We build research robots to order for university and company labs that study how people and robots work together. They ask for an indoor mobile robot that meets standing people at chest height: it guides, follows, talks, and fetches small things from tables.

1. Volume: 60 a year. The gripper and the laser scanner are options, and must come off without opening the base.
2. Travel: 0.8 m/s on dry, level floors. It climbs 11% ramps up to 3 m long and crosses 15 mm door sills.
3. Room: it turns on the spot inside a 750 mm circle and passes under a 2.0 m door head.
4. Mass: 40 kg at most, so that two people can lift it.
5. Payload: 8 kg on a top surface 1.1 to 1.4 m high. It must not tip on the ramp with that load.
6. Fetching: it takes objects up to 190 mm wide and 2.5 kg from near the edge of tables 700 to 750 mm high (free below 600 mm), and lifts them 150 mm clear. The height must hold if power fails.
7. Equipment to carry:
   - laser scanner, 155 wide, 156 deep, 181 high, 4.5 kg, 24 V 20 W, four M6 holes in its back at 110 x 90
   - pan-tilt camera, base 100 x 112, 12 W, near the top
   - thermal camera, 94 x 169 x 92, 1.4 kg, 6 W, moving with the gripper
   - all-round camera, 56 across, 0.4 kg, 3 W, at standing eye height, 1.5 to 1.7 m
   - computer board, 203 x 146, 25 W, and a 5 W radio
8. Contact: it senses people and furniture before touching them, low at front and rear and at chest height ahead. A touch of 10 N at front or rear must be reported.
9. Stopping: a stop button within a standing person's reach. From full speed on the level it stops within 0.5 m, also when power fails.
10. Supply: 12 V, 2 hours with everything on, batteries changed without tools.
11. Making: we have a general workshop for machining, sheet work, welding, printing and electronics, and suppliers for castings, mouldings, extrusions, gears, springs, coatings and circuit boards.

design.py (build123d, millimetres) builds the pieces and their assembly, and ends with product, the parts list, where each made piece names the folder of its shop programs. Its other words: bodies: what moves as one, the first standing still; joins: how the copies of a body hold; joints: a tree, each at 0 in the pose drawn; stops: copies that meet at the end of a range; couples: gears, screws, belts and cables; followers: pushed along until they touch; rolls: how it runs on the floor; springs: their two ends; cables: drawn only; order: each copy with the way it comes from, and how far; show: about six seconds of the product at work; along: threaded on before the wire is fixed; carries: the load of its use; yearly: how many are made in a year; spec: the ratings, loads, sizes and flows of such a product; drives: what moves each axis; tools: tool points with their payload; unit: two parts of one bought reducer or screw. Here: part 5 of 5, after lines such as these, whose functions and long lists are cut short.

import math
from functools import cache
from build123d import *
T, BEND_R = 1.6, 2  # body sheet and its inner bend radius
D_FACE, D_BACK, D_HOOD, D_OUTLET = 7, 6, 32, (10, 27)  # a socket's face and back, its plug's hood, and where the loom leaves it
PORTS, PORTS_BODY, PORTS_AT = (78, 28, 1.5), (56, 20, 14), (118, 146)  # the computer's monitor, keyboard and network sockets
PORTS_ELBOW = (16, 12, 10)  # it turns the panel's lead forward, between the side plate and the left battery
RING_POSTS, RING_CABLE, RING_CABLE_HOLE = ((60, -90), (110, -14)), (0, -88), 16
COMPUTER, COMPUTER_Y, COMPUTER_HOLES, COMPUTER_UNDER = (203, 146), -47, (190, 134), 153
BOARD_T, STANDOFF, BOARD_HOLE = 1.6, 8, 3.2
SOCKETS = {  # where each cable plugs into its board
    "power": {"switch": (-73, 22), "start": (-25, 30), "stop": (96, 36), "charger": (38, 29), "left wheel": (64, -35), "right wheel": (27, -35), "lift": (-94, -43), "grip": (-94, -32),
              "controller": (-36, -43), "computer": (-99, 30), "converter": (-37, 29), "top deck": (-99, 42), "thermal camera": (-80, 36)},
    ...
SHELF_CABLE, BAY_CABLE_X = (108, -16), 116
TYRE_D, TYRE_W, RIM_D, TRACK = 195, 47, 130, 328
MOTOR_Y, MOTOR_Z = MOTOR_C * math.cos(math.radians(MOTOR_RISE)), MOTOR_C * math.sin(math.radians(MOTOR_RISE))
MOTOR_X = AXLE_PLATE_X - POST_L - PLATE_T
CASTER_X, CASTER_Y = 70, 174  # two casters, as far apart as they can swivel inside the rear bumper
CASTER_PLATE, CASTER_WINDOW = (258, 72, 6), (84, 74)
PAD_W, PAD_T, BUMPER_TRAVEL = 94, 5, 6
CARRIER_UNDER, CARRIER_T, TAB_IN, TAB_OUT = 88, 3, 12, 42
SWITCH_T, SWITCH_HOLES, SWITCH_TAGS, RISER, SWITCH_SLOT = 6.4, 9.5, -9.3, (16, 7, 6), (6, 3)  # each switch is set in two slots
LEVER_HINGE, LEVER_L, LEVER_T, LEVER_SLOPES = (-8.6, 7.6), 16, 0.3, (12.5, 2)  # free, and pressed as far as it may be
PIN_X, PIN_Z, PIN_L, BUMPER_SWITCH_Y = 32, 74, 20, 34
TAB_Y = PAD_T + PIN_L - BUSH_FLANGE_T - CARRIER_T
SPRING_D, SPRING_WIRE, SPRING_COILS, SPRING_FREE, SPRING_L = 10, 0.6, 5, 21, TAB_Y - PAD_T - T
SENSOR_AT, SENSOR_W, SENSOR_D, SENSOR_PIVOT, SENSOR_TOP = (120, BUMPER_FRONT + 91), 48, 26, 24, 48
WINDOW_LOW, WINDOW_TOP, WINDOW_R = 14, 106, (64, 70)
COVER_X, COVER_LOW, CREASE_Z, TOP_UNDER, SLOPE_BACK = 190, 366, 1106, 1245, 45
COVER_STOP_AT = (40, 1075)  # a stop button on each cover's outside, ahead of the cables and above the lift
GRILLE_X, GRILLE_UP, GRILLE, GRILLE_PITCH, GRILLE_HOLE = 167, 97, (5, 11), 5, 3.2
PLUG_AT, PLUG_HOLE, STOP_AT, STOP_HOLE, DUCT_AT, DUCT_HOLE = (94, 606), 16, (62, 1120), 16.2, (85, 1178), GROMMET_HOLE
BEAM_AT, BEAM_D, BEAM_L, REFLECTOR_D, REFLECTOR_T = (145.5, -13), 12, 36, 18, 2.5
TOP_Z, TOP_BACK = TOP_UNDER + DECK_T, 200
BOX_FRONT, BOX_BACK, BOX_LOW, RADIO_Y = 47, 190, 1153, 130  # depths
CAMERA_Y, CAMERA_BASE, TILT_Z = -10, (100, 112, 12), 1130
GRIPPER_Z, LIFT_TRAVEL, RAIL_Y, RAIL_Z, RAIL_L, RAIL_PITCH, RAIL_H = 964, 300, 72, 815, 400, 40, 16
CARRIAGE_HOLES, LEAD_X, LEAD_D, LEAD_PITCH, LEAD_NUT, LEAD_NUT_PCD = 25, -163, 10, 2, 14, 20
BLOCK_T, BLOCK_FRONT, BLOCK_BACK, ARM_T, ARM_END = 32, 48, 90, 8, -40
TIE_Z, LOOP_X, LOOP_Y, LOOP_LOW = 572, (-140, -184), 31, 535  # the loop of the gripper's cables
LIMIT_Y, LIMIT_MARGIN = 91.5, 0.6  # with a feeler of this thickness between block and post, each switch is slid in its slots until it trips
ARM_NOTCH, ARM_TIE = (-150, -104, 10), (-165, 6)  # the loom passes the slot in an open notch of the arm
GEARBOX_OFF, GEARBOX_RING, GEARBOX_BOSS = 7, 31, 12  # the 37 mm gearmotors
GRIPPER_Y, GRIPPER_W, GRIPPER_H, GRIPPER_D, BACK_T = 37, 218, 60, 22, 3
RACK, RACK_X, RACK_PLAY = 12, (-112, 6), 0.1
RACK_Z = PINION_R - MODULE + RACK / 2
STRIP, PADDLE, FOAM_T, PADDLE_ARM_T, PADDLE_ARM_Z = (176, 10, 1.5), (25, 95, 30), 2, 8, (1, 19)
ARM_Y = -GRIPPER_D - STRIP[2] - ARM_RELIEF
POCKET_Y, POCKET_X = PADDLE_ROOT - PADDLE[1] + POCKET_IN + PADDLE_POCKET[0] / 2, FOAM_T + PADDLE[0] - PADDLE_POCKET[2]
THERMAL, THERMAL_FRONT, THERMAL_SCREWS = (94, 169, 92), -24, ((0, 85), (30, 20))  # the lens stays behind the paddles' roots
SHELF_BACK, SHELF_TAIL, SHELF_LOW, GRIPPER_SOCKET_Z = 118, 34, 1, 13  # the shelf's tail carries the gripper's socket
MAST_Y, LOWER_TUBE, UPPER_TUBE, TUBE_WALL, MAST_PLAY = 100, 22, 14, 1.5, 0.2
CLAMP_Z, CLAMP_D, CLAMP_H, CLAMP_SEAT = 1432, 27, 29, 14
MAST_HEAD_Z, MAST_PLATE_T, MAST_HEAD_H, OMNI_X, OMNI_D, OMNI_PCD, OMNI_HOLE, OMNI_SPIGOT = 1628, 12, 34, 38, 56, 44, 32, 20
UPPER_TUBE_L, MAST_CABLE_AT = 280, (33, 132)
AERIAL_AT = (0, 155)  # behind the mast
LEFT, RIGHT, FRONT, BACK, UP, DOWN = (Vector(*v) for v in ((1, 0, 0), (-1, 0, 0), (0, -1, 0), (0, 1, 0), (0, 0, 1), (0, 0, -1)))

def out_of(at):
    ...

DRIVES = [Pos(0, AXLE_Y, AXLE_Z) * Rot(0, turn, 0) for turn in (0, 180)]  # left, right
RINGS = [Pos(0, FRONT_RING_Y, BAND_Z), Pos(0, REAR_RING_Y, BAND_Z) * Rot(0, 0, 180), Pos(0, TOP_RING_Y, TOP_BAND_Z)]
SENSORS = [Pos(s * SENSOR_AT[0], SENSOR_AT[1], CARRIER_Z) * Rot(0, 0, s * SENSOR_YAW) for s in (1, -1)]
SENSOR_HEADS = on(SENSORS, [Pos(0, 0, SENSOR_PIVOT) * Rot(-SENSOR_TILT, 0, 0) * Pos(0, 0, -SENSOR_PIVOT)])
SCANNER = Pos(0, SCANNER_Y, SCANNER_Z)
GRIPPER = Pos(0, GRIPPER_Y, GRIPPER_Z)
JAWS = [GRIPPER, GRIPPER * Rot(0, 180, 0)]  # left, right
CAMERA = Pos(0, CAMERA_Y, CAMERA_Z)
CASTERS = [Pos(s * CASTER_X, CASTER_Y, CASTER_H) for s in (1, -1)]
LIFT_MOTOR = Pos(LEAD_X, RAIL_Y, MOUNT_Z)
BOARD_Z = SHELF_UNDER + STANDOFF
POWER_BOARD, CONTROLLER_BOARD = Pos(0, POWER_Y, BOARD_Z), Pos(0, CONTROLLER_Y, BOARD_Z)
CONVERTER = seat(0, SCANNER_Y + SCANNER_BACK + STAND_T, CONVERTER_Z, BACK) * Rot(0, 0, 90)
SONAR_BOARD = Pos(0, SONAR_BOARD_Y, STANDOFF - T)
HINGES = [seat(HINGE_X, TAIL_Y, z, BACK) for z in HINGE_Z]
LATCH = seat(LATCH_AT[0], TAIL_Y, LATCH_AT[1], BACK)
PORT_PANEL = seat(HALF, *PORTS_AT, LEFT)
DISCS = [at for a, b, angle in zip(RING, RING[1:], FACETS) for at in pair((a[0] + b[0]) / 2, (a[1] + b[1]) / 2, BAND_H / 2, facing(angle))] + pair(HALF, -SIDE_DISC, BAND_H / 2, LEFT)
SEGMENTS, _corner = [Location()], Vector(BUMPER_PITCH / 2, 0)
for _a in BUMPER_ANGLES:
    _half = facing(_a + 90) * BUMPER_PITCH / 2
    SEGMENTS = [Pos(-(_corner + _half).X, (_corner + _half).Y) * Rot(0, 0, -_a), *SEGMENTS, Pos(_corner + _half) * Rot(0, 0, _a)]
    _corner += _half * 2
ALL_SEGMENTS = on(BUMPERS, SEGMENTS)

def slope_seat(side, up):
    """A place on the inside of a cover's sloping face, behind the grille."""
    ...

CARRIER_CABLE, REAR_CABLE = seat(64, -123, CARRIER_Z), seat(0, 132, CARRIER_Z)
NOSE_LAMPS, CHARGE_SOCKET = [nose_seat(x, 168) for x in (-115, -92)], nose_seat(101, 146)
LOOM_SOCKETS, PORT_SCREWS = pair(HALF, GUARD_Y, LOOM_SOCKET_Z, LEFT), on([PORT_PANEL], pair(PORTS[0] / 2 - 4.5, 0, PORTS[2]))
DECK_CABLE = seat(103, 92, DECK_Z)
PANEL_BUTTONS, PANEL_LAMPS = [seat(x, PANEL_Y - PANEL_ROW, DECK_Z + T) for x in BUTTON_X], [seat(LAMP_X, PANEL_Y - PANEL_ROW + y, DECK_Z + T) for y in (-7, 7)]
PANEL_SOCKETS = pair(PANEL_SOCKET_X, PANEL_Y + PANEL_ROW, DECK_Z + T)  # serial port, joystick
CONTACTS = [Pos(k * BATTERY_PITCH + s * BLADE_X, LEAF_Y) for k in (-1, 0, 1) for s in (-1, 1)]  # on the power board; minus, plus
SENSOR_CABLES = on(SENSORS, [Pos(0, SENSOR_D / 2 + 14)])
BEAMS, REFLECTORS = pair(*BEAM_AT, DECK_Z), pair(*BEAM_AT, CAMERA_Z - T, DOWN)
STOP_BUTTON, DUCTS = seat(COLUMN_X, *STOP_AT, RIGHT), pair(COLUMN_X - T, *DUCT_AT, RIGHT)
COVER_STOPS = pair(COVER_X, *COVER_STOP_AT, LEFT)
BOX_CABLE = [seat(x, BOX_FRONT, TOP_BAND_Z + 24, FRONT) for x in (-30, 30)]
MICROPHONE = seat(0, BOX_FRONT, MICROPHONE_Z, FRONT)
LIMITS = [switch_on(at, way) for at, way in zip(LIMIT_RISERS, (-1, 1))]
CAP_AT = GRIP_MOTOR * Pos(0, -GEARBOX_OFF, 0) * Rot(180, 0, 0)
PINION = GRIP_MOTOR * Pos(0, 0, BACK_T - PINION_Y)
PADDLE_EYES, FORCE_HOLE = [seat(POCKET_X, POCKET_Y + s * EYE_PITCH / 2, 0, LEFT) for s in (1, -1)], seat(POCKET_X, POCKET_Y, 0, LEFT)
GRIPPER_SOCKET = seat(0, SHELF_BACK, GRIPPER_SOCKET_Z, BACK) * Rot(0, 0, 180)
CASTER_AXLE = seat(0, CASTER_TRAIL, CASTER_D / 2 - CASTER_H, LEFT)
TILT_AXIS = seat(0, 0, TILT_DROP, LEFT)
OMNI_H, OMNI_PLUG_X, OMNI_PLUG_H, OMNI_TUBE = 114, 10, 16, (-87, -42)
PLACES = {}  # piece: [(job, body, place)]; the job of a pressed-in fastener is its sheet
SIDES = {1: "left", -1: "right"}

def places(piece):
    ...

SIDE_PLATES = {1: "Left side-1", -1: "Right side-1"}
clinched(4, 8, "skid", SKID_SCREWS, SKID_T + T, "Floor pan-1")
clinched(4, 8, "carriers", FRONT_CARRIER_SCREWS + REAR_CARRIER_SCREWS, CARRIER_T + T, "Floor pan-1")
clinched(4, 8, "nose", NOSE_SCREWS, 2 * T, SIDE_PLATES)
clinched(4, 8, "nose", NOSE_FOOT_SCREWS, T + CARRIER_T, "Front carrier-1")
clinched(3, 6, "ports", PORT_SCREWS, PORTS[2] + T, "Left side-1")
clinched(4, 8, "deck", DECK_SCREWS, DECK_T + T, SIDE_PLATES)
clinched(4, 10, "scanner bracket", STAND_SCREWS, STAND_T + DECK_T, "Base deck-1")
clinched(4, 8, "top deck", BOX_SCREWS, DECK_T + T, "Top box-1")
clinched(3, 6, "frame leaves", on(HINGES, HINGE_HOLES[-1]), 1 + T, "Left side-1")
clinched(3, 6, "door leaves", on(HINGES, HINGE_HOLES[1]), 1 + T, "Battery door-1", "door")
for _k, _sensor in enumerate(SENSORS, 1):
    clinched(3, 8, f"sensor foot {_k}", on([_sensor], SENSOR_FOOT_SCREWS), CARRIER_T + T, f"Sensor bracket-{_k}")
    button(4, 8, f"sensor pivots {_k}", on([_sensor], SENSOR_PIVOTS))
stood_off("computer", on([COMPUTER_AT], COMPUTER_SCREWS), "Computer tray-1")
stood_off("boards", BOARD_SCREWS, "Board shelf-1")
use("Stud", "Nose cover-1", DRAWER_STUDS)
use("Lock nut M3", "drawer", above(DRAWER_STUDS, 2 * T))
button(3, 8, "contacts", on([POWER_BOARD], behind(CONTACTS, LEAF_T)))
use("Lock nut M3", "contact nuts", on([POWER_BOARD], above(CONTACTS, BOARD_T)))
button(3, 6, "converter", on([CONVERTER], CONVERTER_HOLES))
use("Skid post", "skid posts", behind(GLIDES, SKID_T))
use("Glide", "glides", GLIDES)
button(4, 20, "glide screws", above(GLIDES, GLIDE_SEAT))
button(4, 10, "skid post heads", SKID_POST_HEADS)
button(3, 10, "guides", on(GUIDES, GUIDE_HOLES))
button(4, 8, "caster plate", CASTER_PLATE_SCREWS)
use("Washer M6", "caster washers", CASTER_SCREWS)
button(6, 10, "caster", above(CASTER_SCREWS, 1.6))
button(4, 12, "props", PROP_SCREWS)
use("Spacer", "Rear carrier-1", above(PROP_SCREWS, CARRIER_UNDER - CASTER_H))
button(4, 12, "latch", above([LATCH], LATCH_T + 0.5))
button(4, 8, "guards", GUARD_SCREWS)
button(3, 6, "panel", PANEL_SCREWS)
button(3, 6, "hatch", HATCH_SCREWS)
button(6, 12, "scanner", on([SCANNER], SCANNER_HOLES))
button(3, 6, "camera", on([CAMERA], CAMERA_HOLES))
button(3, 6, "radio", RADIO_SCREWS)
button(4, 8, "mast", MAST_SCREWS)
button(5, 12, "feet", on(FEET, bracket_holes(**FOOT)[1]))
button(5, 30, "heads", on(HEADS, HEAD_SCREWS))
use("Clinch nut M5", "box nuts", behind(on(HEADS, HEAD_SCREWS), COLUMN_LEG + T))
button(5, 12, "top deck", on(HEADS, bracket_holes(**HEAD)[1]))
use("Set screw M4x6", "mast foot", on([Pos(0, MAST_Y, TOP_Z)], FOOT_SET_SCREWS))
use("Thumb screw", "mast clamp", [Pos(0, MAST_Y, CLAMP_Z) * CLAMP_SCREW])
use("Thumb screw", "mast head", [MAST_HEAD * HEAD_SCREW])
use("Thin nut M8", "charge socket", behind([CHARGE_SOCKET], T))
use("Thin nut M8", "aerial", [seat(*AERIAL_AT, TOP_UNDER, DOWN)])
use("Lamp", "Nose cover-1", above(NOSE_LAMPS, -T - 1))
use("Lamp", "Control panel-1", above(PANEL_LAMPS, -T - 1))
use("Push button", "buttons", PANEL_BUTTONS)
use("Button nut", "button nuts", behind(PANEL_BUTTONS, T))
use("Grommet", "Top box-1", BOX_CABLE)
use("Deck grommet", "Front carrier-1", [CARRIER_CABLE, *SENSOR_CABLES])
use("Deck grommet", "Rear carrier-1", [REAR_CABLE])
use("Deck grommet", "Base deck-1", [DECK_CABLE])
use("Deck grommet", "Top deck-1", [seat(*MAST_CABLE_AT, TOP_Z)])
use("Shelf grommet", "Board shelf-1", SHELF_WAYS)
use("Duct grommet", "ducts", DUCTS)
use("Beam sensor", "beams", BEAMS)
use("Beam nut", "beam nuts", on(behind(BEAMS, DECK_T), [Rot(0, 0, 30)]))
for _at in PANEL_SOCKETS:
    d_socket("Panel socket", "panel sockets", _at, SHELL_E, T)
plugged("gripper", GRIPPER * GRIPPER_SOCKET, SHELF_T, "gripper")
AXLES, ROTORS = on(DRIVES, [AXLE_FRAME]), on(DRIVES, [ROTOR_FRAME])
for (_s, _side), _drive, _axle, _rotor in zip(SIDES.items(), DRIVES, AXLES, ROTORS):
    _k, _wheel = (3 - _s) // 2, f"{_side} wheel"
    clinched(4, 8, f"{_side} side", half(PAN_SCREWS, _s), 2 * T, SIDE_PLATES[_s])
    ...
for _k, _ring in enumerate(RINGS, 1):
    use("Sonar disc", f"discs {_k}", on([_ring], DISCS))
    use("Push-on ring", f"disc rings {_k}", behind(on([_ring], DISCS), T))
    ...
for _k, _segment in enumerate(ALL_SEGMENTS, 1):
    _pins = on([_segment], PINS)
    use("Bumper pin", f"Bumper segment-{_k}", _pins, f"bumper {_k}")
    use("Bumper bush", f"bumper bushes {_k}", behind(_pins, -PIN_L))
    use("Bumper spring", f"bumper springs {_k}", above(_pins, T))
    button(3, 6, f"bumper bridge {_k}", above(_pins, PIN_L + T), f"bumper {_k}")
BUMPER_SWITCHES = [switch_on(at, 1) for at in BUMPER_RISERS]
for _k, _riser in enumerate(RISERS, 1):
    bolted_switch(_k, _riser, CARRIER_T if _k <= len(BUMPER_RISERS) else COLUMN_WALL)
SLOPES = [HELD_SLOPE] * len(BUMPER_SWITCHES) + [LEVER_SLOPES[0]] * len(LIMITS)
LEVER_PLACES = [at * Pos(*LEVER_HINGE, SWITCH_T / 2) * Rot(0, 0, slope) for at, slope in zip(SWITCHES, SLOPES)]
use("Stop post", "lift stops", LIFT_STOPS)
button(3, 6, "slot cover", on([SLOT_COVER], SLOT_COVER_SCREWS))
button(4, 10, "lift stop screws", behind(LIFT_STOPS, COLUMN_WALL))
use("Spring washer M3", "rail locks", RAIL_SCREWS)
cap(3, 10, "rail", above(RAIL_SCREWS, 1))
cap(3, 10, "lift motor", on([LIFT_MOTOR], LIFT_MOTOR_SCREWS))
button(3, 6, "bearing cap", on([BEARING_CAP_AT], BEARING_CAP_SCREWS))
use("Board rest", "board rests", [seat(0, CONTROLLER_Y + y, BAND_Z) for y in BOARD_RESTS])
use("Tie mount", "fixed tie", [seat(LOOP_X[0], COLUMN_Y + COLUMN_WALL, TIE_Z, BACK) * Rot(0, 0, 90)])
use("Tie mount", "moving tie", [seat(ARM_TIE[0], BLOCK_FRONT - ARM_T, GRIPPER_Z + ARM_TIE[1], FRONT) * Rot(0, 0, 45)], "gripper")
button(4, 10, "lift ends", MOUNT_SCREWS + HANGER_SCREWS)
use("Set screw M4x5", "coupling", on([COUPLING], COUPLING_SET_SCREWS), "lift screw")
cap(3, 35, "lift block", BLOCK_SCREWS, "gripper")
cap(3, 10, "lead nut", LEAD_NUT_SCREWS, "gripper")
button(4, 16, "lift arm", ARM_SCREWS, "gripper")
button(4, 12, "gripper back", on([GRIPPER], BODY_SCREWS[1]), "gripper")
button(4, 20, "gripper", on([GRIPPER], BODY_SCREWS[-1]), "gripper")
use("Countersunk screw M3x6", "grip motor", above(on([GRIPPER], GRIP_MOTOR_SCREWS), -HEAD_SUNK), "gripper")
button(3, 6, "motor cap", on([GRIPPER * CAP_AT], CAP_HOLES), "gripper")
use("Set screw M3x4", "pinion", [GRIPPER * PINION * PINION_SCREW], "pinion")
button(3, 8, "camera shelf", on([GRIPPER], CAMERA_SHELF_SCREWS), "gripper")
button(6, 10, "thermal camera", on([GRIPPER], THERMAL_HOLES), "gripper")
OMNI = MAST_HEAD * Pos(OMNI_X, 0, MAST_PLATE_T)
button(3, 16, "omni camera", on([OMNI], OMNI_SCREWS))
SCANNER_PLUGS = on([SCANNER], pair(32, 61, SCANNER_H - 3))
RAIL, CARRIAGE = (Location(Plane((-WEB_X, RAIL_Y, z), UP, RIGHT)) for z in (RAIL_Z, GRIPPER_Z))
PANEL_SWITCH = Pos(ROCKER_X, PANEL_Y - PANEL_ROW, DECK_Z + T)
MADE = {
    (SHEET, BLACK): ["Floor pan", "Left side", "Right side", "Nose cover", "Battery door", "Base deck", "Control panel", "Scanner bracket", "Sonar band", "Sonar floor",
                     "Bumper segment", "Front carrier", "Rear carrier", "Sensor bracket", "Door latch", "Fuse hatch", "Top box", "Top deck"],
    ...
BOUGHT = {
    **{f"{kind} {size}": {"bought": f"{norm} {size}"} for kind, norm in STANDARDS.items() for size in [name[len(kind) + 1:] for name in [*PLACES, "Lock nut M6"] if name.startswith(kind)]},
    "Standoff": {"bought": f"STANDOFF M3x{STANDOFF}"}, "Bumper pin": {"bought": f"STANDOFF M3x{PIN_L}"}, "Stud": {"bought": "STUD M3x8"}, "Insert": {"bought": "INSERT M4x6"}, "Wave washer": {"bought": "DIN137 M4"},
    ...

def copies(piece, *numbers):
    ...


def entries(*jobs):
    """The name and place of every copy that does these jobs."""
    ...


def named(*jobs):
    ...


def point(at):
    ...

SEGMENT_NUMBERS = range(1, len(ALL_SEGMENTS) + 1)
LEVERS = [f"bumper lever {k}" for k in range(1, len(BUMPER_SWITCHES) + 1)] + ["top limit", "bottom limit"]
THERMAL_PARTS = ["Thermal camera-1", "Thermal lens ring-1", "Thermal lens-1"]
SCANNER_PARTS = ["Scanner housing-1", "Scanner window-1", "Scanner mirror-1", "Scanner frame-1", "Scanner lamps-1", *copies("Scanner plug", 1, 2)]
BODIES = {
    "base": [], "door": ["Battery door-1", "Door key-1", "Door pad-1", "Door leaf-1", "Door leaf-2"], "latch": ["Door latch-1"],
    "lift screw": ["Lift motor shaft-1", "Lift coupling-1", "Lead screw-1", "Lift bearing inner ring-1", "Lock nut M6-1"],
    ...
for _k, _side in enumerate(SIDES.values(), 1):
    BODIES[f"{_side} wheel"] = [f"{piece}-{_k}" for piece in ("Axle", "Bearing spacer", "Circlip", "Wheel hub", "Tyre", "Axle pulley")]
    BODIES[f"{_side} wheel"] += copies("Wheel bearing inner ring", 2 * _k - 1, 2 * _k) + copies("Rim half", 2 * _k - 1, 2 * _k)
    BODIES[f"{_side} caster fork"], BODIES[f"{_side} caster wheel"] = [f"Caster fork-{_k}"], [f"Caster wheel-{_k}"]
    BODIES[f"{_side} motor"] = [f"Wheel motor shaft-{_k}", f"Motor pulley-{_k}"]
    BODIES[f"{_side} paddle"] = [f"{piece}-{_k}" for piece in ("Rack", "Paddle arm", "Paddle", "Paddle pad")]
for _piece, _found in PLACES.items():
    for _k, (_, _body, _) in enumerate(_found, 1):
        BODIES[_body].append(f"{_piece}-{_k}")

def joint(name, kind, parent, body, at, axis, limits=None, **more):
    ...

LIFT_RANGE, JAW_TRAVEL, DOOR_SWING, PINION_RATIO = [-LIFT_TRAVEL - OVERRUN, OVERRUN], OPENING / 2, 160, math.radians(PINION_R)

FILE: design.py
JOINTS = [
    *[joint(f"{side} wheel", "hinge", "base", f"{side} wheel", at * Pos(0, 0, TRACK / 2), LEFT) for side, at in zip(SIDES.values(), AXLES)],
    *[joint(f"{side} motor", "hinge", "base", f"{side} motor", at * Pos(0, 0, MOTOR_X), LEFT) for side, at in zip(SIDES.values(), ROTORS)],
    *[joint(f"{side} caster swivel", "hinge", "base", f"{side} caster fork", at, UP) for side, at in zip(SIDES.values(), CASTERS)],
    *[joint(f"{side} caster roll", "hinge", f"{side} caster fork", f"{side} caster wheel", at * CASTER_AXLE, LEFT) for side, at in zip(SIDES.values(), CASTERS)],
    joint("lift", "slide", "base", "gripper", CARRIAGE, UP, LIFT_RANGE),
    joint("lift screw", "hinge", "base", "lift screw", LIFT_MOTOR, UP),
    joint("grip", "hinge", "gripper", "pinion", GRIPPER * PINION, BACK, [0, JAW_TRAVEL / PINION_RATIO]),
    *[joint(f"{side} paddle", "slide", "gripper", f"{side} paddle", at * Pos(0, -RACK / 2, RACK_Z), LEFT * s, [0, JAW_TRAVEL]) for (s, side), at in zip(SIDES.items(), JAWS)],
    # Camera and scanner are sealed units; their motors and gears are inside their parts
    joint("camera pan", "hinge", "base", "camera yoke", CAMERA * Pos(0, 0, -CAMERA_BASE[2]), UP, [-100, 100]),
    joint("camera tilt", "hinge", "camera yoke", "camera head", CAMERA * TILT_AXIS, LEFT, [-30, 90]),
    joint("scanner mirror", "hinge", "base", "scanner mirror", SCANNER * Pos(0, 0, WINDOW_TOP), UP),
    joint("latch", "hinge", "base", "latch", LATCH, BACK, holds_by=["Wave washer-1", "Door latch-1"]),
    joint("door", "hinge", "base", "door", HINGES[0] * Pos(0, 0, 2.1), DOWN, [0, DOOR_SWING], after={"latch": 90}, holds_by="hand"),
    *[joint(f"bumper {k}", "slide", "base", f"bumper {k}", at * Pos(0, TAB_Y, PIN_Z), Plane(at).y_dir, [0, BUMPER_TRAVEL]) for k, at in enumerate(ALL_SEGMENTS, 1)],
    *[joint(lever, "hinge", "base", lever, at, -out_of(at), [round(slope - end, 2) for end in LEVER_SLOPES]) for lever, at, slope in zip(LEVERS, LEVER_PLACES, SLOPES)],
]
CARRIERS = ["Front carrier-1" if k <= len(SEGMENTS) else "Rear carrier-1" for k in SEGMENT_NUMBERS]

PRESSED = ("Clinch nut M3", "Clinch nut M4", "Standoff", "Bumper pin", "Spacer", "Stud", "Insert")
GROMMETS = ("Grommet", "Deck grommet", "Shelf grommet")
JOINS = [
    # Nuts, standoffs and studs are self-clinching, and go in after the powder coat; the inserts are melted in
    *[[f"{piece}-{k}", sheet, "press"] for piece in PRESSED for k, (sheet, _, _) in enumerate(PLACES[piece], 1)],
    *[[f"{piece}-{k}", sheet, "snap"] for piece in GROMMETS for k, (sheet, _, _) in enumerate(PLACES[piece], 1)],
    *[[f"Lamp-{k}", sheet, "glue"] for k, (sheet, _, _) in enumerate(PLACES["Lamp"], 1)],
    # A push-on ring bites into its disc with sprung teeth
    *[[f"Push-on ring-{k}", f"Sonar disc-{k}", "press"] for k in range(1, len(PLACES["Sonar disc"]) + 1)],
    *[[f"Bumper pad-{k}", f"Bumper segment-{k}", "glue"] for k in SEGMENT_NUMBERS],
    *[[name, plate, "press"] for k, plate in enumerate(CARRIERS, 1) for name in named(f"bumper bushes {k}")],
    *[[name, "Top box-1", "press"] for name in named("box nuts")], ["Latch nut-1", "Right side-1", "press"],
    *[[f"Battery contact-{k}", "Power board-1", "solder"] for k in range(1, len(CONTACTS) + 1)],
    # The outer rings slide into their housing, and are shut in between its shoulder and the axle plate
    *[[f"Wheel bearing inner ring-{k}", f"Axle-{(k + 1) // 2}", "press"] for k in range(1, 5)],
    # The two halves of a rim are drawn into their tyre, which grips their beds
    *[[f"Tyre-{(k + 1) // 2}", f"Rim half-{k}", "press"] for k in range(1, 5)],
    *[[f"{a}-{k}", f"{b}-{k}", how] for k in (1, 2) for a, b, how in (("Circlip", "Axle", "snap"), ("Paddle pad", "Paddle", "glue"), ("Force sensor", "Paddle", "glue"))],
    *[[f"Paddle eye-{k}", f"Paddle-{(k + 1) // 2}", "glue"] for k in range(1, 5)],
    *[[f"Battery-{k}", "Battery tray-1", "rests"] for k in (1, 2, 3)], ["Duct grommet-1", "Left column-1", "snap"], ["Duct grommet-2", "Right column-1", "snap"],
    ["Lift bearing outer ring-1", "Lift hanger-1", "press"], ["Main switch-1", "Control panel-1", "snap"], ["Type plate-1", "Nose cover-1", "glue"],
    *[[f"{piece}-{k}", holder, "glue"] for k in (1, 2, 3) for piece, holder in (("Battery keeper", "Board shelf-1"), ("Pull tab", f"Battery-{k}"))],
    ["Door pad-1", "Battery door-1", "glue"], ["Door key-1", "Battery door-1", "glue"], ["Microphone-1", "Top box-1", "glue"], ["Wear strip-1", "Gripper body-1", "glue"], ["Speaker-1", "Left cover-1", "glue"], ["Speaker-2", "Right cover-1", "glue"],
    ["Load rim-1", "Top deck-1", "glue"], ["Battery stop-1", "Battery tray-1", "glue"], ["Bay liner-1", "Board shelf-1", "glue"], ["Mouth liner-1", "Sonar floor-2", "glue"],
    *[[f"Reflector-{k}", f"Reflector arm-{k}", "glue"] for k in (1, 2)], ["Hole plug-1", "Left column-1", "snap"],
    *[[name, "Board shelf-1", "glue"] for name in named("board rests")], ["Tie mount-1", "Right column-1", "glue"], ["Tie mount-2", "Lift arm-1", "glue"],
    ["Omni tube-1", "Omni cap-1", "glue"], ["Omni mirror-1", "Omni tube-1", "glue"],  # as the unit is sold
    ["Mast clamp-1", "Lower mast tube-1", "glue"], ["Marker ring-1", "Upper mast tube-1", "press"], ["Tube plug-1", "Upper mast tube-1", "press"],
]


# ---------------------------------------------------------------- order of assembly
# In service, all fuses and the power board's sockets lie under the hatch, the controller under the scanner's bracket, and the batteries behind the door.
# With the table sensors laid aside, the nose draws out with the computer. The belts and motors are reached from below; the lift lies under the right cover.
# The base's leads are plugged into the boards before the deck goes on; those of the deck's own parts follow through its two openings.

def put(names, way=None, travel=40, **more):
    return {"put": [names] if isinstance(names, str) else list(names), **({"from": list(way), "travel": travel} if way else {}), **more}


def fit(*jobs, travel=25, only="", **more):
    """Brings in the copies that do these jobs, each along its own axis."""
    ways = {}
    for name, at in entries(*jobs):
        if name.startswith(only):
            way = out_of(at) * (-1 if name.startswith(("Standoff", "Bumper pin", "Bumper bush", "Stud", "Lamp")) else 1)
            ways.setdefault(tuple(round(v, 6) + 0 for v in way), []).append(name)
    return [put(names, way, travel, **more) for way, names in ways.items()]


def group(name, way, travel, *steps):
    """Builds these aside, then brings them in."""
    return [{"group": name, "steps": list(steps)}, put(f"@{name}", way, travel)]


def sheet(name):
    """A sheet with what is pressed and snapped into it."""
    return [put(name), *fit(name, travel=12, only=("Clinch", "Standoff", "Spacer", "Insert", *GROMMETS)), *fit(name, only=("Bumper pin", "Stud", "Lamp"))]


def switch(n, way):
    return [put(f"Switch riser-{n}", way), put([f"Switch case-{n}", f"Switch lever-{n}"], way), *fit(f"switch {n} washers"), *fit(f"switch {n} screws"), *fit(f"switch {n} nuts", travel=8)]


def socket(job):
    return [*fit(job), *fit(f"{job} nuts", travel=10)]


def plug_in(job):
    return [*fit(f"{job} plug", travel=12), *fit(f"{job} plug screws")]


def bumper(name, numbers):
    """With 0.4 feelers under a bridge's feet, its switch is slid inward until it clicks, and tightened."""
    steps = sheet(name)
    for k in numbers:
        out = -Plane(ALL_SEGMENTS[k - 1]).y_dir
        steps += [*fit(f"bumper bushes {k}", travel=14), put(named(f"bumper springs {k}"), out)]
        steps += group(f"segment {k}", out, 30, *sheet(f"Bumper segment-{k}"), put(f"Bumper pad-{k}", out))
        steps += [*switch(k, DOWN), put(f"Bumper bridge-{k}", -out, 22), *fit(f"bumper bridge {k}", travel=10)]
    return steps


def side_with_drive(s):
    k, side, out = (3 - s) // 2, SIDES[s], LEFT * s
    rings = lambda n: [f"Wheel bearing outer ring-{n}", f"Wheel bearing inner ring-{n}"]
    return [
        *sheet(SIDE_PLATES[s]), *socket(f"{side} socket"),
        # The bearings are pressed on by their inner rings, and then slide into the housing
        *group(f"{side} hub bearing", out, 60, put(f"Bearing housing-{k}"),
               *group(f"{side} axle", -out, 60, put(f"Axle-{k}"), put(rings(2 * k), -out, 60), put(f"Bearing spacer-{k}", -out, 50), put(rings(2 * k - 1), -out), put(f"Circlip-{k}", -out))),
        put(f"Axle plate-{k}", -out), *fit(f"{side} housing", f"{side} pulley key", travel=15), put(f"Axle pulley-{k}", -out), *fit(f"{side} axle pulley", travel=12),
        put(named(f"{side} drive posts"), -out), *fit(f"{side} posts"),
        *group(f"{side} gearmotor", -out, 60, put([f"Wheel motor-{k}", f"Wheel motor shaft-{k}"]), put(f"Motor plate-{k}", out), *fit(f"{side} motor"),
               put(f"Motor pulley-{k}", out), *fit(f"{side} motor pulley")),
        put(f"Belt-{k}", in_place="wound"),  # slipped over both pulleys while the motor is still loose
        *fit(f"{side} motor plate"),
    ]


def wheel(s):
    k, side, out = (3 - s) // 2, SIDES[s], LEFT * s
    built = [put(f"Wheel hub-{k}"), put(f"Rim half-{2 * k - 1}", -out), put(f"Tyre-{k}", -out, 50), put(f"Rim half-{2 * k}", -out), *fit(f"{side} rim")]
    return [*fit(f"{side} hub key"), *group(f"{side} road wheel", out, 60, *built), *fit(f"{side} hub washer"), *fit(f"{side} hub lock"), *fit(f"{side} hub")]


def sonar_array(k, *more):
    return [
        *group(f"array {k}", DOWN, 70, *sheet(f"Sonar floor-{k}"), *more, put(f"Sonar board-{k}", UP), *fit(f"sonar board {k}", f"sonar posts {k}"), *fit(f"post feet {k}"),
               *group(f"band {k}", UP, 60, put(f"Sonar band-{k}"), *fit(f"discs {k}", travel=18), *fit(f"disc rings {k}", travel=14))),
        *fit(f"post heads {k}"),
    ]


def upright(s, *more):
    k, side = (3 - s) // 2, SIDES[s]
    return group(f"{side} upright", UP, 40, put(f"{side.title()} column-1"), put(f"Foot bracket-{k}", LEFT * s), *fit(f"{side} foot", travel=30), *more)


def jaw(k, side):
    inward = RIGHT if k == 1 else LEFT
    return [{"group": f"{side} jaw", "steps": [put(f"Paddle arm-{k}"), put(f"Paddle-{k}", FRONT), *fit(f"{side} paddle", f"{side} eyes"),
                                               put(f"Force sensor-{k}", inward), put(f"Paddle pad-{k}", inward)]},
            put(f"@{side} jaw", path=[list(inward * -60), list(FRONT * 40)]), *fit(f"{side} tongue", travel=35)]

LIFT_STEPS = [
    put("Tie mount-1", RIGHT), put(["Lift rail-1", "Lift carriage-1"], RIGHT),
    *[step for job in ("rail locks", "rail") for step in (put(named(job)[:-2], RIGHT), put(named(job)[-2:], RIGHT, aside={"Lift carriage-1": [0, 0, -100]}))],
    *switch(len(BUMPER_SWITCHES) + 1, RIGHT), *switch(len(BUMPER_SWITCHES) + 2, RIGHT), *fit("lift stops"), *fit("lift stop screws"),
    *group("lift drive", RIGHT, 70,
           put(["Lead screw-1", "Lead nut-1"]), put("Lift block-1", UP, 120), *fit("lead nut"),
           *group("hanger", UP, 30, put("Lift hanger-1"), put(["Lift bearing outer ring-1", "Lift bearing inner ring-1"], UP),
                  put("Lift bearing cap-1", UP), *fit("bearing cap")),
           put("Lock nut M6-1", UP), put("Lift coupling-1", DOWN),
           *group("lift gearmotor", DOWN, 40, put(["Lift motor-1", "Lift motor shaft-1"]), put("Lift motor mount-1", UP), *fit("lift motor")), *fit("coupling")),
    *fit("lift ends", "lift block", travel=45), put("Lift arm-1", LEFT, 80), *fit("lift arm"), put("Tie mount-2", path=[list(FRONT * 4), list(RIGHT * 40)]),
]

ORDER = [
    *sheet("Floor pan-1"), put("Skid plate-1", DOWN, 20), *fit("skid"), *fit("glides", "skid posts"), *fit("glide screws"),
    *group("front bumper", UP, 50, *bumper("Front carrier-1", range(1, 6))), *group("rear bumper", UP, 50, *bumper("Rear carrier-1", range(6, 11))), *fit("carriers", "skid post heads"),
    *group("left drive", UP, 220, *side_with_drive(1), put("Port panel-1", LEFT), *fit("ports")), *fit("left side"),
    {"group": "battery bay", "steps": [*sheet("Battery tray-1"), put("Battery stop-1", BACK), put(copies("Battery guide", 1, 2, 3, 4), UP), *fit("guides"), put("Caster plate-1", DOWN), *fit("caster plate")]},
    put("@battery bay", path=[list(UP * 0.3), list(RIGHT * 300)]), *fit("left tray", "props"),
    *group("board bay", RIGHT, 300, *sheet("Board shelf-1"), put(["Bay liner-1", *copies("Battery keeper", 1, 2, 3)], DOWN),
           *group("power board", UP, 40, put("Power board-1"), put(copies("Battery contact", *range(1, len(CONTACTS) + 1)), DOWN), *fit("contacts"), *fit("contact nuts")),
           *fit("board rests"), put("Controller board-1", UP), *fit("boards")),
    *fit("left shelf"),
    {"group": "right drive", "steps": [*side_with_drive(-1), put("Latch nut-1", FRONT, 10)]},
    put("@right drive", path=[list(UP * 4), list(RIGHT * 260)]), *fit("right side", "right tray", "right shelf"),
    *[put([f"Caster top-{k}", f"Caster fork-{k}", f"Caster wheel-{k}"], DOWN, 100) for k in (1, 2)], *fit("caster washers", travel=4), *fit("caster", travel=12), *wheel(1), *wheel(-1),
    *group("deck", UP, 120, *sheet("Base deck-1"), *fit("beams", travel=45), *fit("beam nuts", travel=40), *sonar_array(1), *sonar_array(2, put("Mouth liner-1", DOWN)),
           *upright(1, put(["Stop button-1", "Stop mushroom-1"], RIGHT), put("Panel nut-1", LEFT), put("Hole plug-1", RIGHT)), *upright(-1, *LIFT_STEPS), *fit("feet"),
           *group("panel", UP, 40, *sheet("Control panel-1"), put("Main switch-1", UP), *fit("buttons"), *fit("button nuts"), *socket("panel sockets")), *fit("panel")),
    *fit("deck"), *plug_in("left"), *plug_in("right"),
    *group("left guard", LEFT, 70, *sheet("Wheel guard-1")), *group("right guard", RIGHT, 70, *sheet("Wheel guard-2")), *fit("guards"),
    # The computer's leads are plugged in while the nose is still drawn out
    {"group": "nose", "steps": [*sheet("Nose cover-1"), put("Type plate-1", FRONT), put("Charge socket-1", out_of(CHARGE_SOCKET)), *fit("charge socket"),
                                *group("computer bay", BACK, 40, *sheet("Computer tray-1"), put("Computer-1", UP), *fit("computer")), *fit("drawer", travel=10)]},
    put("@nose", path=[list(FRONT * 32), list(UP * 4), list(FRONT * 260)]), *fit("nose", travel=12),
    *[step for k, at in enumerate(SENSORS, 1) for step in (
        *group(f"table sensor {k}", UP, 40, *sheet(f"Sensor bracket-{k}"), put(f"Table sensor-{k}", UP), *fit(f"sensor pivots {k}")), *fit(f"sensor foot {k}"))],
    *group("scanner", UP, 40, put("Scanner bracket-1"), put(SCANNER_PARTS, FRONT), *fit("scanner"), put("Converter-1", BACK), *fit("converter")), *fit("scanner bracket"),
    put("Fuse hatch-1", path=[list(UP * 25), list(BACK * 160)]), *fit("hatch"),
    *[step for k in (1, 2, 3) for step in group(f"battery {k}", BACK, 200, put(f"Battery-{k}"), put(f"Pull tab-{k}", BACK, 60))],
    *group("door", BACK, 40, *sheet("Battery door-1"), put(["Door key-1", "Door pad-1"], FRONT), put(["Frame leaf-1", "Door leaf-1"], BACK), put(["Frame leaf-2", "Door leaf-2"], BACK), *fit("door leaves")),
    *fit("frame leaves"), put("Door latch-1", BACK), put("Wave washer-1", BACK), *fit("latch"),
    *group("gripper", FRONT, 260, put("Gripper body-1"), put("Wear strip-1", FRONT), put(copies("Rack", 1, 2), BACK), *jaw(1, "left"), *jaw(2, "right"),
           *group("grip drive", BACK, 40, put("Gripper back-1"), put(["Grip motor-1", "Grip motor shaft-1"], BACK), *fit("grip motor"), put("Pinion-1", FRONT), *fit("pinion"),
                  put("Motor cap-1", BACK, 80), *fit("motor cap")), *fit("gripper back"),
           *group("thermal camera", UP, 40, put("Camera shelf-1"), put(THERMAL_PARTS, UP), *fit("thermal camera"), *socket("gripper socket")), *fit("camera shelf")),
    # The gripper's loom goes in whole: its plug passes the slot's wide end, the cable is laid in the arm's notch and tied, and the wide end is covered
    *fit("gripper"), *plug_in("gripper"), put("Slot cover-1", LEFT, 10), *fit("slot cover", travel=10),
    *group("top box", UP, 110, put("Top box-1"), *fit("Top box-1", only="Grommet"), put("Microphone-1", FRONT), *fit("box nuts", travel=12), put("Radio-1", UP, 120), *fit("radio"),
           *[put(name, path=[[0, 0, -8], [0, math.copysign(30, RADIO_Y - at.position.Y), 0], [0, 0, 40]]) for name, at in entries("Top box-1") if name.startswith("Clinch")]),
    put("Head bracket-1", LEFT), put("Head bracket-2", RIGHT), *fit("heads", travel=35), *fit("ducts", travel=15),
    *group("top deck", UP, 160, *sheet("Top deck-1"),
           *sonar_array(3, put(["Camera base-1", "Camera yoke-1", "Camera head-1", "Camera lens-1"], DOWN), *fit("camera"),
                        put(copies("Reflector arm", 1, 2), DOWN), put(copies("Reflector", 1, 2), DOWN)),
           put("Aerial-1", UP), *fit("aerial"), put("Mast foot-1", UP), *fit("mast")),
    *fit("top deck"), put("Load rim-1", UP), put("Lower mast tube-1", UP), *fit("mast foot"), put("Mast clamp-1", UP), put("Upper mast tube-1", UP, 100), *fit("mast clamp"), put("Marker ring-1", UP, 200),
    *group("mast head", UP, 50, put("Mast head-1"), put(["Omni camera-1", "Omni plug-1"], UP), *fit("omni camera"), put("Omni neck-1", DOWN),
           put(["Omni cap-1", "Omni tube-1", "Omni mirror-1"], DOWN)), *fit("mast head"), put("Tube plug-1", UP),
    *[step for k, (s, side) in enumerate(SIDES.items(), 1) for step in (
        *group(f"{side} cover", LEFT * s, 80, put(f"{side.title()} cover-1"), put(f"Speaker-{k}", -out_of(slope_seat(s, 0)), 15),
               put([f"Stop button-{k + 1}", f"Stop mushroom-{k + 1}"], LEFT * s), put(f"Panel nut-{k + 1}", RIGHT * s)), *fit(f"{side} cover"))],
]

# ---------------------------------------------------------------- cables

BOARD_FRAMES = {"power": POWER_BOARD, "controller": CONTROLLER_BOARD}
LOOM_Z = 240


def spot(at, x=0, y=0, z=0):
    return tuple((at * Pos(x, y, z)).position)


def cable(d, *corners, finish="black rubber"):
    """A cable along these corners, bent round each; a fourth item names a corner's body."""
    bodies, p = [c[3] if len(c) > 3 else "base" for c in corners], [Vector(*c[:3]) for c in corners]
    ways = [(b - a).normalized() for a, b in zip(p, p[1:])]
    through = [(bodies[0], p[0], ways[0])]
    for k in range(1, len(p) - 1):
        back = min(4 * d, 0.48 * (p[k] - p[k - 1]).length, 0.48 * (p[k + 1] - p[k]).length)
        through += [(bodies[k], p[k] - ways[k - 1] * back, ways[k - 1]), (bodies[k], p[k] + ways[k] * back, ways[k])]
    return {"d": d, "finish": finish, "through": [[body, [round(v, 1) for v in at], [round(v, 3) for v in way]] for body, at, way in (*through, (bodies[-1], p[-1], ways[-1]))]}


def plug(board, socket, high=LOOM_Z - BOARD_Z, frame=None, pin=0):
    """Down into a board's socket, so many pins from its middle."""
    x, y = SOCKETS[board][socket]
    return [spot(frame or BOARD_FRAMES[board], x + 2.5 * pin, y, z) for z in (high, BOARD_T)]


def lamp_lead(k, side):
    """The lead of a lamp's anode (side 1) or cathode (-1), in the nose or on the panel."""
    at, x = places("Lamp")[k], 1.25 * side
    if k < len(NOSE_LAMPS):
        way = [(-98 + x, -96, 186), *through_shelf(-1, 6 + x, -6), *plug("controller", "lamps", pin=k - 1 if side > 0 else 1)]
    else:
        way = plug("controller", "panel", pin=k - 1.5 if side > 0 else 2.5)
    return cable(1.2, spot(at, x, 0, -4), spot(at, x, 0, -10), *way, finish="red rubber" if side > 0 else "black rubber")


def through_shelf(side, u=0, v=0, low=186):
    """Up through one of the shelf's grommets."""
    return [(side * SHELF_CABLE[0] + u, SHELF_CABLE[1] + v, z) for z in (low, LOOM_Z)]


def from_below(side, u, v, y=-62):
    """From the drive bay up beside the computer's tray, and through the shelf."""
    return [(side * BAY_CABLE_X, y, 150), (side * BAY_CABLE_X, (y + SHELF_CABLE[1] + v) / 2, 172), *through_shelf(side, u, v, 188)]


def on_computer(socket, u):
    x, y = (-70, -15, 25, 70)[socket] + u, COMPUTER_Y + 45
    return [(x, y, 190), (x, y, COMPUTER_UNDER + STANDOFF + 10)]


def to_computer(side, socket, u, v):
    """These leads are 200 longer than they are drawn, so that the nose draws out."""
    return [*through_shelf(side, u, v, 190)[::-1], *on_computer(socket, u)]


def port_lead(d):
    """From the port panel's elbow, forward beside the battery and over to the computer, in bends of five diameters."""
    r, (x, y, z) = 5 * d, on_computer(3, 0)[-1]
    outlet = spot(PORT_PANEL, -PORTS_ELBOW[0] / 2, 0, -PORTS_BODY[2] - PORTS_ELBOW[2] / 2)
    way = ((outlet, FRONT), ((x + 2 * r, y + r, z + r), FRONT), ((x + r, y, z + r), RIGHT), ((x, y, z), DOWN))
    return {"d": d, "finish": "black rubber", "through": [["base", [round(v, 1) for v in at], list(heading)] for at, heading in way]}


def from_socket(side, u):
    """From the back of an upright's socket, in the base."""
    return [spot(LOOM_SOCKETS[side < 0], u, 0, -D_BACK - z) for z in (0, 18)]


def riser(side, u, v, lane):
    """Down inside a cover, through the open to the wheel guard, and into the upright's plug."""
    x, y, z = spot(LOOM_SOCKETS[side < 0], 0, *D_OUTLET)
    return [(side * lane[0], lane[1], COVER_LOW + 40), (x + side * (10 + 2 * v), (y + lane[1]) / 2 + u, 310), (x + side * v, y + u, 275), (x + side * v, y + u, z)]


def duct(side, u, v, lane):
    """From the top box down to the upright's plug."""
    y, z = DUCT_AT[0] + 1.5 * u, DUCT_AT[1] + 1.5 * v
    return [(side * 100, y, z), (side * lane[0], y, z), (side * lane[0], lane[1], CREASE_Z - 40), *riser(side, u, v, lane)]


def in_gripper(*corners):
    """Corners in the gripper's frame."""
    return [(*spot(GRIPPER, *p), "gripper") for p in corners]


def to_gripper_socket(x):
    return in_gripper(*[(x, SHELF_BACK - D_BACK - y, GRIPPER_SOCKET_Z) for y in (16, 0)])


def gripper_loom():
    """From the gripper's plug, through the notch of the lift arm, round a hanging loop and down the right upright."""
    (near, far), down, arm, notch = LOOP_X, (176, LOOP_Y + 7), BLOCK_FRONT - ARM_T / 2, GRIPPER_Z + GRIPPER_H / 2 - ARM_NOTCH[2] + 4
    x, y, z = spot(GRIPPER * GRIPPER_SOCKET, 0, *D_OUTLET)
    moving = [(x, y, z), (x, y, z - 24), (-64, y - 20, z - 24), (-92, 84, notch), (-116, arm, notch), (-134, arm, notch), (-147, LOOP_Y + 1, notch),
              (far, LOOP_Y + 1, notch - 37), (far, LOOP_Y, GRIPPER_Z - 60)]
    fixed = [(far, LOOP_Y, LOOP_LOW), (near, LOOP_Y, LOOP_LOW), (near, LOOP_Y, TIE_Z + 22), (-down[0], down[1], TIE_Z + 22)]
    return [*[(*p, "gripper") for p in moving], *fixed, *riser(-1, -1, 1, down)]


def from_paddle(body, at):
    """Out of a paddle's pocket and under the gripper. The lead leaves the paddle ahead of the uprights, for a tie that lies over the middle of its travel."""
    side, low = math.copysign(1, at.position.X), -GRIPPER_H / 2 - 3
    root = 8 if at.position.Y != (GRIPPER * FORCE_HOLE).position.Y else 5
    out = [spot(at, z=root), spot(at, z=16), *[spot(GRIPPER, side * x, y, z) for x, y, z in ((24, POCKET_Y + 26, 0), (30, POCKET_Y + 28, -6), (30, POCKET_Y + 30, low), (10, -48, low), (10, -37, low))]]
    return [*[(*p, body) for p in out], *in_gripper((side * 64, 23, low), (side * 64, 50, low), (side * 30, 88, 0)), *to_gripper_socket(side * 14)]


def bumper_lead(k, at):
    """Round the switch, and close under the carrier, to which it is clipped above the casters' wheels."""
    side, segment, high = math.copysign(1, at.position.X), ALL_SEGMENTS[k], CARRIER_UNDER - 3
    beside = math.copysign(10, SEGMENTS[k % len(SEGMENTS)].position.X)
    out = [*[spot(at, 0.8, SWITCH_TAGS - y, SWITCH_T / 2) for y in (0, 6)], spot(segment, beside, TAB_Y + 2, high), spot(segment, beside, BUMPER_SWITCH_Y + 8, high)]
    if k < len(SEGMENTS):
        return cable(1.5, *out, spot(segment, beside, 56, high), (side * 40, -150, 76), *FRONT_LOOM, *plug("controller", "front bumper"))
    rim = CASTER_Y + CASTER_WINDOW[1] / 2 + 4
    way = [(side * 120, rim, high)] * (abs(at.position.X) > 120)
    return cable(1.5, *out, *way, (side * 10, rim, high), *REAR_LOOM, *plug("controller", "rear bumper"))


def beam_lead(side, at):
    """Inside the wheel guard, to the upright's plug."""
    x, y, z = spot(LOOM_SOCKETS[side < 0], 0, *D_OUTLET)
    return [spot(at, z=-BEAM_L), spot(at, z=-BEAM_L - 12), (x, 4, 212), (x, 16, 236), (x, 30, z + 8), (x, y - 3, z + 10), (x, y - 3, z)]


FRONT_LOOM = [spot(CARRIER_CABLE, z=-16), spot(CARRIER_CABLE, z=18), (BAY_CABLE_X, -82, 124), *from_below(1, 2, -8)]
REAR_LOOM = [spot(REAR_CABLE, 0, 22, -8), spot(REAR_CABLE, 0, 0, -8), spot(REAR_CABLE, 0, -2, 4.5), (20, 104, 95.5), (70, 90, 93), (121, 70, 93), (121, 26, 93), *from_below(1, 2, 8, 26)]
OMNI_PLUG, MAST_HOLE = spot(OMNI, OMNI_PLUG_X, 0, OMNI_H + OMNI_PLUG_H), (*MAST_CABLE_AT, TOP_Z)
CAMERA_OUTLET = [spot(RINGS[2], *RING_CABLE, -T), spot(RINGS[2], *RING_CABLE, 24), spot(BOX_CABLE[0], z=25), spot(BOX_CABLE[0], z=-20)]
RED, PALE_LOOM = "red rubber", "#8d9098 plastic"

# Rails: 12 V from three 7.2 Ah batteries, each through a 25 A fuse of its own on the power board; the charger feeds them through a diode.
#   Drives, 12 V, 20 A fuse and 16 A relay. Wheel motors: two MOSFET bridges, whose shunts and comparators hold them to 7 A (5 N m) and tell
#     the controller their current. Lift and grip motors: two DRV8871 bridges, held to 0.95 A. Each motor's cable has its encoder's cores.
#   The relay holds itself through the three stop buttons in series, and pulls in again only by the panel's motor button; the controller can drop it too.
#     A second relay drops with it, and shorts each wheel motor: 3.6 A and 55 N at 0.8 m/s, or 1.6 m/s2 and a stop within 0.35 m on the flat.
#     No axis has a friction brake: without power the robot rolls down its rated grade at 0.5 m/s, so it is parked on the level.
#   Auxiliary, 12 V, a 10 A fuse and behind it the main switch, then a resettable fuse for each branch: computer 3 A; converter 3 A (24 V, 0.8 A to the scanner);
#     top deck 2.5 A (radio, pan-tilt and omnidirectional cameras); thermal camera 0.75 A; sensors and sonar 0.5 A; stop circuit 0.2 A.
#   Logic, 5 V, from a switching regulator on the power board and a 0.75 A resettable fuse: controller, encoders, paddles and sonar boards.
#   Sonar, 200 V at 15 microjoules a pulse, from a coil on each sonar board; the least echo heard falls from 3 mV after a ping to 0.36 at 2 m and 0.28 at 5 m.
# Inputs of the controller: the inner stop button's second contact, the drives' voltage, ten bumpers (a touch or a broken lead opens them), two limit switches, two table sensors, two beams,
#   the paddles' beams and force sensors, the panel's buttons, serial port and joystick, and an echo line from each sonar board.
# The computer takes the controller, the scanner, the radio, the three cameras, the microphone and the port panel, and drives the speakers.
# Each cable has the cores that its part needs; cables that share a way are tied into one loom, and branch at its ends
CABLES = [
    cable(3, spot(CHARGE_SOCKET, z=-13), spot(CHARGE_SOCKET, z=-24), (92, -92, 132), (BAY_CABLE_X, -80, 132), *from_below(1, 7, -4), *plug("power", "charger")),
    cable(4, spot(PANEL_SWITCH, z=-17), spot(PANEL_SWITCH, z=-30), (-60, 140, 244), *plug("power", "switch"), finish=RED),
    cable(5, *[spot(DRIVES[0], MOTOR_X - 123, MOTOR_Y - y, MOTOR_Z) for y in (21, 60)], (-80, -66, 132), (-BAY_CABLE_X, -66, 132), *from_below(-1, -6, 2, -50), *plug("power", "left wheel", 32)),
    cable(5, *[spot(DRIVES[1], MOTOR_X - 123, MOTOR_Y - y, MOTOR_Z) for y in (21, 60)], (80, -80, 108), (BAY_CABLE_X, -80, 122), *from_below(1, 6, 3), *plug("power", "right wheel")),
    cable(1, *plug("power", "controller", 22)[::-1], *plug("controller", "power", 22), finish="grey plastic"),
    cable(4, *plug("power", "computer")[::-1], *to_computer(-1, 0, -2, 7)),
    cable(3, *plug("controller", "serial")[::-1], *to_computer(1, 2, -4, -7)),
    port_lead(5),
    cable(3, *plug("power", "converter", 32)[::-1], spot(DECK_CABLE, -3, 0, -16), spot(DECK_CABLE, -3, 0, 40), spot(CONVERTER, 0, 50, 10), spot(CONVERTER, 0, 28, 10)),
    cable(4, *[spot(SCANNER_PLUGS[1], 0, y, 8) for y in (14.5, 46)], spot(CONVERTER, 60, -50, 14), spot(CONVERTER, 0, -50, 10), spot(CONVERTER, 0, -28, 10)),
    cable(4, *[spot(SCANNER_PLUGS[0], 0, y, 8) for y in (14.5, 50)], spot(DECK_CABLE, 3, 0, 60), spot(DECK_CABLE, 3, 0, -16), *to_computer(1, 3, -6, 4)),

    *[bumper_lead(k, at) for k, at in enumerate(BUMPER_SWITCHES)],
    *[cable(2, spot(head, 0, SENSOR_D / 2, 20), spot(at, 0, 0, 13), spot(at, 0, 0, -16), *FRONT_LOOM, *plug("controller", f"{side} table"))
      for side, head, at in zip(SIDES.values(), SENSOR_HEADS, SENSOR_CABLES)],
    *[cable(2, *beam_lead(side, at)) for side, at in zip(SIDES, BEAMS)],
    *[lamp_lead(k, side) for k in range(len(PLACES["Lamp"])) for side in (1, -1)],
    *[cable(2, spot(at, z=-19), spot(at, z=-27), *(plug("power", "start") if k == 1 else plug("controller", "panel"))) for k, at in enumerate(PANEL_BUTTONS)],
    *[cable(3, spot(at, z=-D_BACK), spot(at, z=-26), (at.position.X, 140, 232), *plug("controller", way)) for at, way in zip(PANEL_SOCKETS, ("user serial", "joystick"))],
    *[cable(1.5, spot(ring * at, z=-11), spot(ring * at, z=-22), *plug("sonar", k, 22, ring * SONAR_BOARD)) for ring in RINGS for k, at in enumerate(DISCS)],
    *[cable(3, *plug("sonar", "controller", 24, RINGS[k] * SONAR_BOARD)[::-1], *plug("controller", f"sonar {k + 1}"), finish="grey plastic") for k in (0, 1)],

    # In the base, from the sockets of the two uprights
    *[cable(d, *from_socket(side, u), *plug(*way)) for side, u, d, way in (
        (1, -12, 3, ("controller", "sonar 3")), (1, -6, 2, ("controller", "left beam")), (1, 6, 4, ("power", "top deck")), (1, 12, 3, ("power", "stop")),
        (-1, 14, 2, ("controller", "paddles")), (-1, 10, 2, ("controller", "limits")), (-1, 6, 2, ("controller", "right beam")),
        (-1, -4, 3, ("power", "lift")), (-1, -9, 3, ("power", "grip")), (-1, -14, 2.5, ("power", "thermal camera")), (-1, 18, 2, ("power", "stop")))],
    cable(5, *from_socket(1, 0), *to_computer(1, 2, -2, 0)),  # network, microphone, speaker
    cable(5, *from_socket(-1, 1), *to_computer(-1, 1, 3, 1)),  # three cameras, speaker

    # The left upright
    cable(3, *plug("sonar", "controller", 18, RINGS[2] * SONAR_BOARD)[::-1], spot(BOX_CABLE[1], z=12), spot(BOX_CABLE[1], z=-20), *duct(1, 2, 2, (180, 88))),
    cable(4, (-55, RADIO_Y - 20, BOX_LOW + 14), (-75, RADIO_Y - 20, BOX_LOW + 14), (-75, 85, 1175), *duct(1, -2.5, 0, (172, 78))),
    cable(4, (20, RADIO_Y - 35, BOX_LOW + 14), (20, 85, BOX_LOW + 14), *duct(1, 2.5, -1, (172, 86))),
    cable(2.5, *CAMERA_OUTLET, *duct(1, -2, 2.5, (166, 76)), finish=RED),
    *[cable(1.2, *[spot(MICROPHONE, 1.27 * u, 0, z) for z in (-10.2, -24)], *duct(1, 0.5 * u, -2, (178, 80 + u))) for u in (1, -1)],
    cable(2.5, spot(OMNI, -OMNI_D / 2, 0, 50), (0, MAST_Y + 22, 1680), (-4, MAST_Y + 26, 1600), (-4, MAST_Y + 26, CLAMP_Z), (17, MAST_Y + 20, CLAMP_Z - 50), (15, MAST_Y + 30, 1300),
          (MAST_HOLE[0] - 4, MAST_HOLE[1], 1262), (MAST_HOLE[0] - 4, MAST_HOLE[1], 1215), *duct(1, 0, 3, (166, 82)), finish=RED),
    cable(3, spot(STOP_BUTTON, z=-36), spot(STOP_BUTTON, z=-52), *riser(1, -2, 2, (179, STOP_AT[0]))),
    cable(2, spot(COVER_STOPS[0], z=-36), spot(COVER_STOPS[0], z=-52), *riser(1, 0, 0, (138, COVER_STOP_AT[0]))),
    cable(3, (*AERIAL_AT, TOP_Z - 12), (*AERIAL_AT, 1200), (85, AERIAL_AT[1], 1200), (85, RADIO_Y + 20, BOX_LOW + T + 12), (63, RADIO_Y + 20, BOX_LOW + T + 12)),
    *[cable(1.5, *[spot(slope_seat(s, GRILLE_UP), s * 3 * u, 0, z) for z in (-13, -24)], (s * (184 + u), 102, 1150), *riser(s, 3, u, (184 + u, 102)), finish=finish)
      for s, finish in ((1, "black rubber"), (-1, PALE_LOOM)) for u in (1, -1)],

    # The right upright and the gripper
    cable(3.5, *CAMERA_OUTLET, *duct(-1, -2, 2, (170, 102)), finish=PALE_LOOM),
    cable(5, OMNI_PLUG, (OMNI_X + 8, MAST_Y, OMNI_PLUG[2] + 42), (OMNI_X - 28, MAST_Y + 8, OMNI_PLUG[2] - 2), (-4, MAST_Y + 21, 1680), (6, MAST_Y + 26, 1600), (4, MAST_Y + 26, 1440), (34, MAST_HOLE[1], 1345),
          MAST_HOLE, (*MAST_HOLE[:2], 1215), *duct(-1, 1.5, -0.5, (176, 101))),
    cable(3, spot(LIFT_MOTOR, 0, -GEARBOX_OFF, -65.8), spot(LIFT_MOTOR, 0, -GEARBOX_OFF, -100), *riser(-1, 0, -2, (163, 60)), finish=PALE_LOOM),
    *[cable(1.5, *[spot(at, 0.8, y, SWITCH_T / 2) for y in (SWITCH_TAGS, -13)], (-156, LIMIT_Y + 1, at.position.Z + 13 * way), (-165, 104, at.position.Z + 13 * way), *riser(-1, 3 * way, -1, (165, 104)), finish=PALE_LOOM)
      for at, way in zip(LIMITS, (1, -1))],
    cable(6, *gripper_loom(), finish=PALE_LOOM),
    cable(2, spot(COVER_STOPS[1], z=-36), spot(COVER_STOPS[1], z=-52), (-158, 106, 1070), *riser(-1, 2, 0, (158, 106)), finish=PALE_LOOM),
    cable(3, *in_gripper(*[tuple((CAP_AT * Pos(0, 0, z)).position) for z in (65.8, 86)]), *to_gripper_socket(0)),
    *[cable(1.5, *from_paddle(body, at)) for _, body, at in PLACES["Paddle eye"] + PLACES["Force sensor"]],
    *[cable(d, *in_gripper(*[(x, THERMAL_FRONT + THERMAL[1] + y, 50) for y in (0, 16)], (x + 14, 158, 20), (x + 14, 92, 14)), *to_gripper_socket(8), finish=finish)
      for x, d, finish in ((26, 3, "black rubber"), (34, 2.5, RED))],  # the thermal camera's signal and supply
]

product = {
    "name": "Human-interaction mobile robot",
    "yearly": 60,
    "pieces": {
        **{name: {"folder": name.lower().replace(" ", "_"), "material": material, "finish": finish} for (material, finish), names in MADE.items() for name in names},
        **BOUGHT,
    },
    "bodies": BODIES,
    "joins": JOINS,
    "joints": JOINTS,
    "stops": [
        *[{"joint": "lift", "at": end, "between": ["Lift block-1", stop]} for end, stop in zip(LIFT_RANGE, named("lift stops"))],
        *[{"joint": f"{side} paddle", "at": 0, "between": [f"Paddle pad-{k}", f"Paddle pad-{3 - k}"]} for k, side in enumerate(SIDES.values(), 1)],
        *[{"joint": f"{side} paddle", "at": JAW_TRAVEL, "between": [f"Paddle arm-{k}", "Gripper body-1"]} for k, side in enumerate(SIDES.values(), 1)],
        *[{"joint": f"bumper {k}", "at": 0, "between": [f"Bumper bridge-{k}", named(f"bumper bushes {k}")[0]]} for k in SEGMENT_NUMBERS],
        *[{"joint": f"bumper {k}", "at": BUMPER_TRAVEL, "between": [f"Bumper segment-{k}", plate]} for k, plate in enumerate(CARRIERS, 1)],
    ],

    "couples": [
        *[{"follows": f"{side} motor", "drive": f"{side} wheel", "between": [f"Motor pulley-{k}", f"Axle pulley-{k}"], "belt": f"Belt-{k}"} for k, side in enumerate(SIDES.values(), 1)],
        {"follows": "lift screw", "drive": "lift", "ratio": -360 / LEAD_PITCH, "between": ["Lead screw-1", "Lead nut-1"], "unit": True},
        *[{"follows": f"{side} paddle", "drive": "grip", "ratio": PINION_RATIO, "between": [f"Rack-{k}", "Pinion-1"]} for k, side in enumerate(SIDES.values(), 1)],
    ],
    "followers": [{"joint": lever, "between": [f"Switch lever-{k}", f"Bumper bridge-{k}" if k <= len(BUMPER_SWITCHES) else "Lift carriage-1"], "toward": -1} for k, lever in enumerate(LEVERS, 1)],
    "springs": [{"copy": name, "from": [f"bumper {k}", point(at)], "to": ["base", point(at * Pos(0, 0, SPRING_L))]} for k in SEGMENT_NUMBERS for name, at in entries(f"bumper springs {k}")],
    "rolls": {"along": [0, -1, 0], "wheels": [["left wheel", "Tyre-1"], ["right wheel", "Tyre-2"], ["left caster roll", "Caster wheel-1"], ["right caster roll", "Caster wheel-2"]]},
    # Wheels: 1.7 N m x 1.5 x 0.95, and 0.8 m/s. Lift: 0.12 N m on a 2 mm lead at 30%, self-locking. Grip: 35 N a paddle, shut in 3 s.
    # The peaks are those of the bridges' current limits.
    "drives": [
        *[{"joint": f"{side} wheel", "by": [f"Wheel motor-{k}", f"Wheel motor shaft-{k}"], "rated": 2.4, "peak": 5, "speed": 470, "brake": False} for k, side in enumerate(SIDES.values(), 1)],
        {"joint": "lift", "by": ["Lift motor-1", "Lift motor shaft-1"], "rated": 110, "peak": 150, "speed": 10, "brake": False},
        {"joint": "grip", "by": ["Grip motor-1", "Grip motor shaft-1"], "rated": 0.7, "peak": 1.4, "speed": 210, "brake": False},
        {"joint": "camera pan", "by": ["Camera base-1", "Camera yoke-1"], "rated": 0.1, "peak": 0.15, "speed": 90, "brake": False},
        {"joint": "camera tilt", "by": ["Camera yoke-1", "Camera head-1"], "rated": 0.1, "peak": 0.15, "speed": 70, "brake": False},
        {"joint": "scanner mirror", "by": ["Scanner housing-1", "Scanner mirror-1"], "rated": 0.02, "peak": 0.04, "speed": 27000, "brake": False},
    ],
    "tools": [{"on": "Gripper body-1", "at": point(GRIPPER * Pos(0, ARM_Y - PADDLE_ARM_T - PADDLE[1] / 2, 0)), "payload_kg": 2.5}],
    # It is rated for an 11% grade, 6.3 degrees. With the casters swung the worst way, it would tip forward or back at 12 degrees and over a rear diagonal
    # at 11.4; with 8 kg on the top deck at 9.4 forward, 8.8 back and 8.5 over a diagonal, at 7.1 with it at the load rim, and at 5.0 with it at a rear corner outside the rim. Pitched 7 degrees forward, it stands on the glides.
    "carries": [{"on": ["Top deck-1"], "newtons": 80}],
    "cables": CABLES,
    "order": ORDER,
    "show": [
        {"move": {"roll": 500, "camera pan": 60, "scanner mirror": 720}, "seconds": 1.6},
        {"move": {"camera pan": -50, "lift": -120, "grip": 560, "scanner mirror": 1440}, "seconds": 1.4},
        {"move": {"camera pan": 0, "camera tilt": 55, "lift": -280, "roll": 620, "scanner mirror": 2160}, "seconds": 1.4},
        {"move": {"grip": 170, "scanner mirror": 2520}, "seconds": 0.8},
        {"move": {"lift": -20, "camera tilt": -15, "roll": 200, "scanner mirror": 3240}, "seconds": 1.6},
    ],
    "spec": {"size": [428, 545, 1770], "grams": 31900, "volts": 12},
}
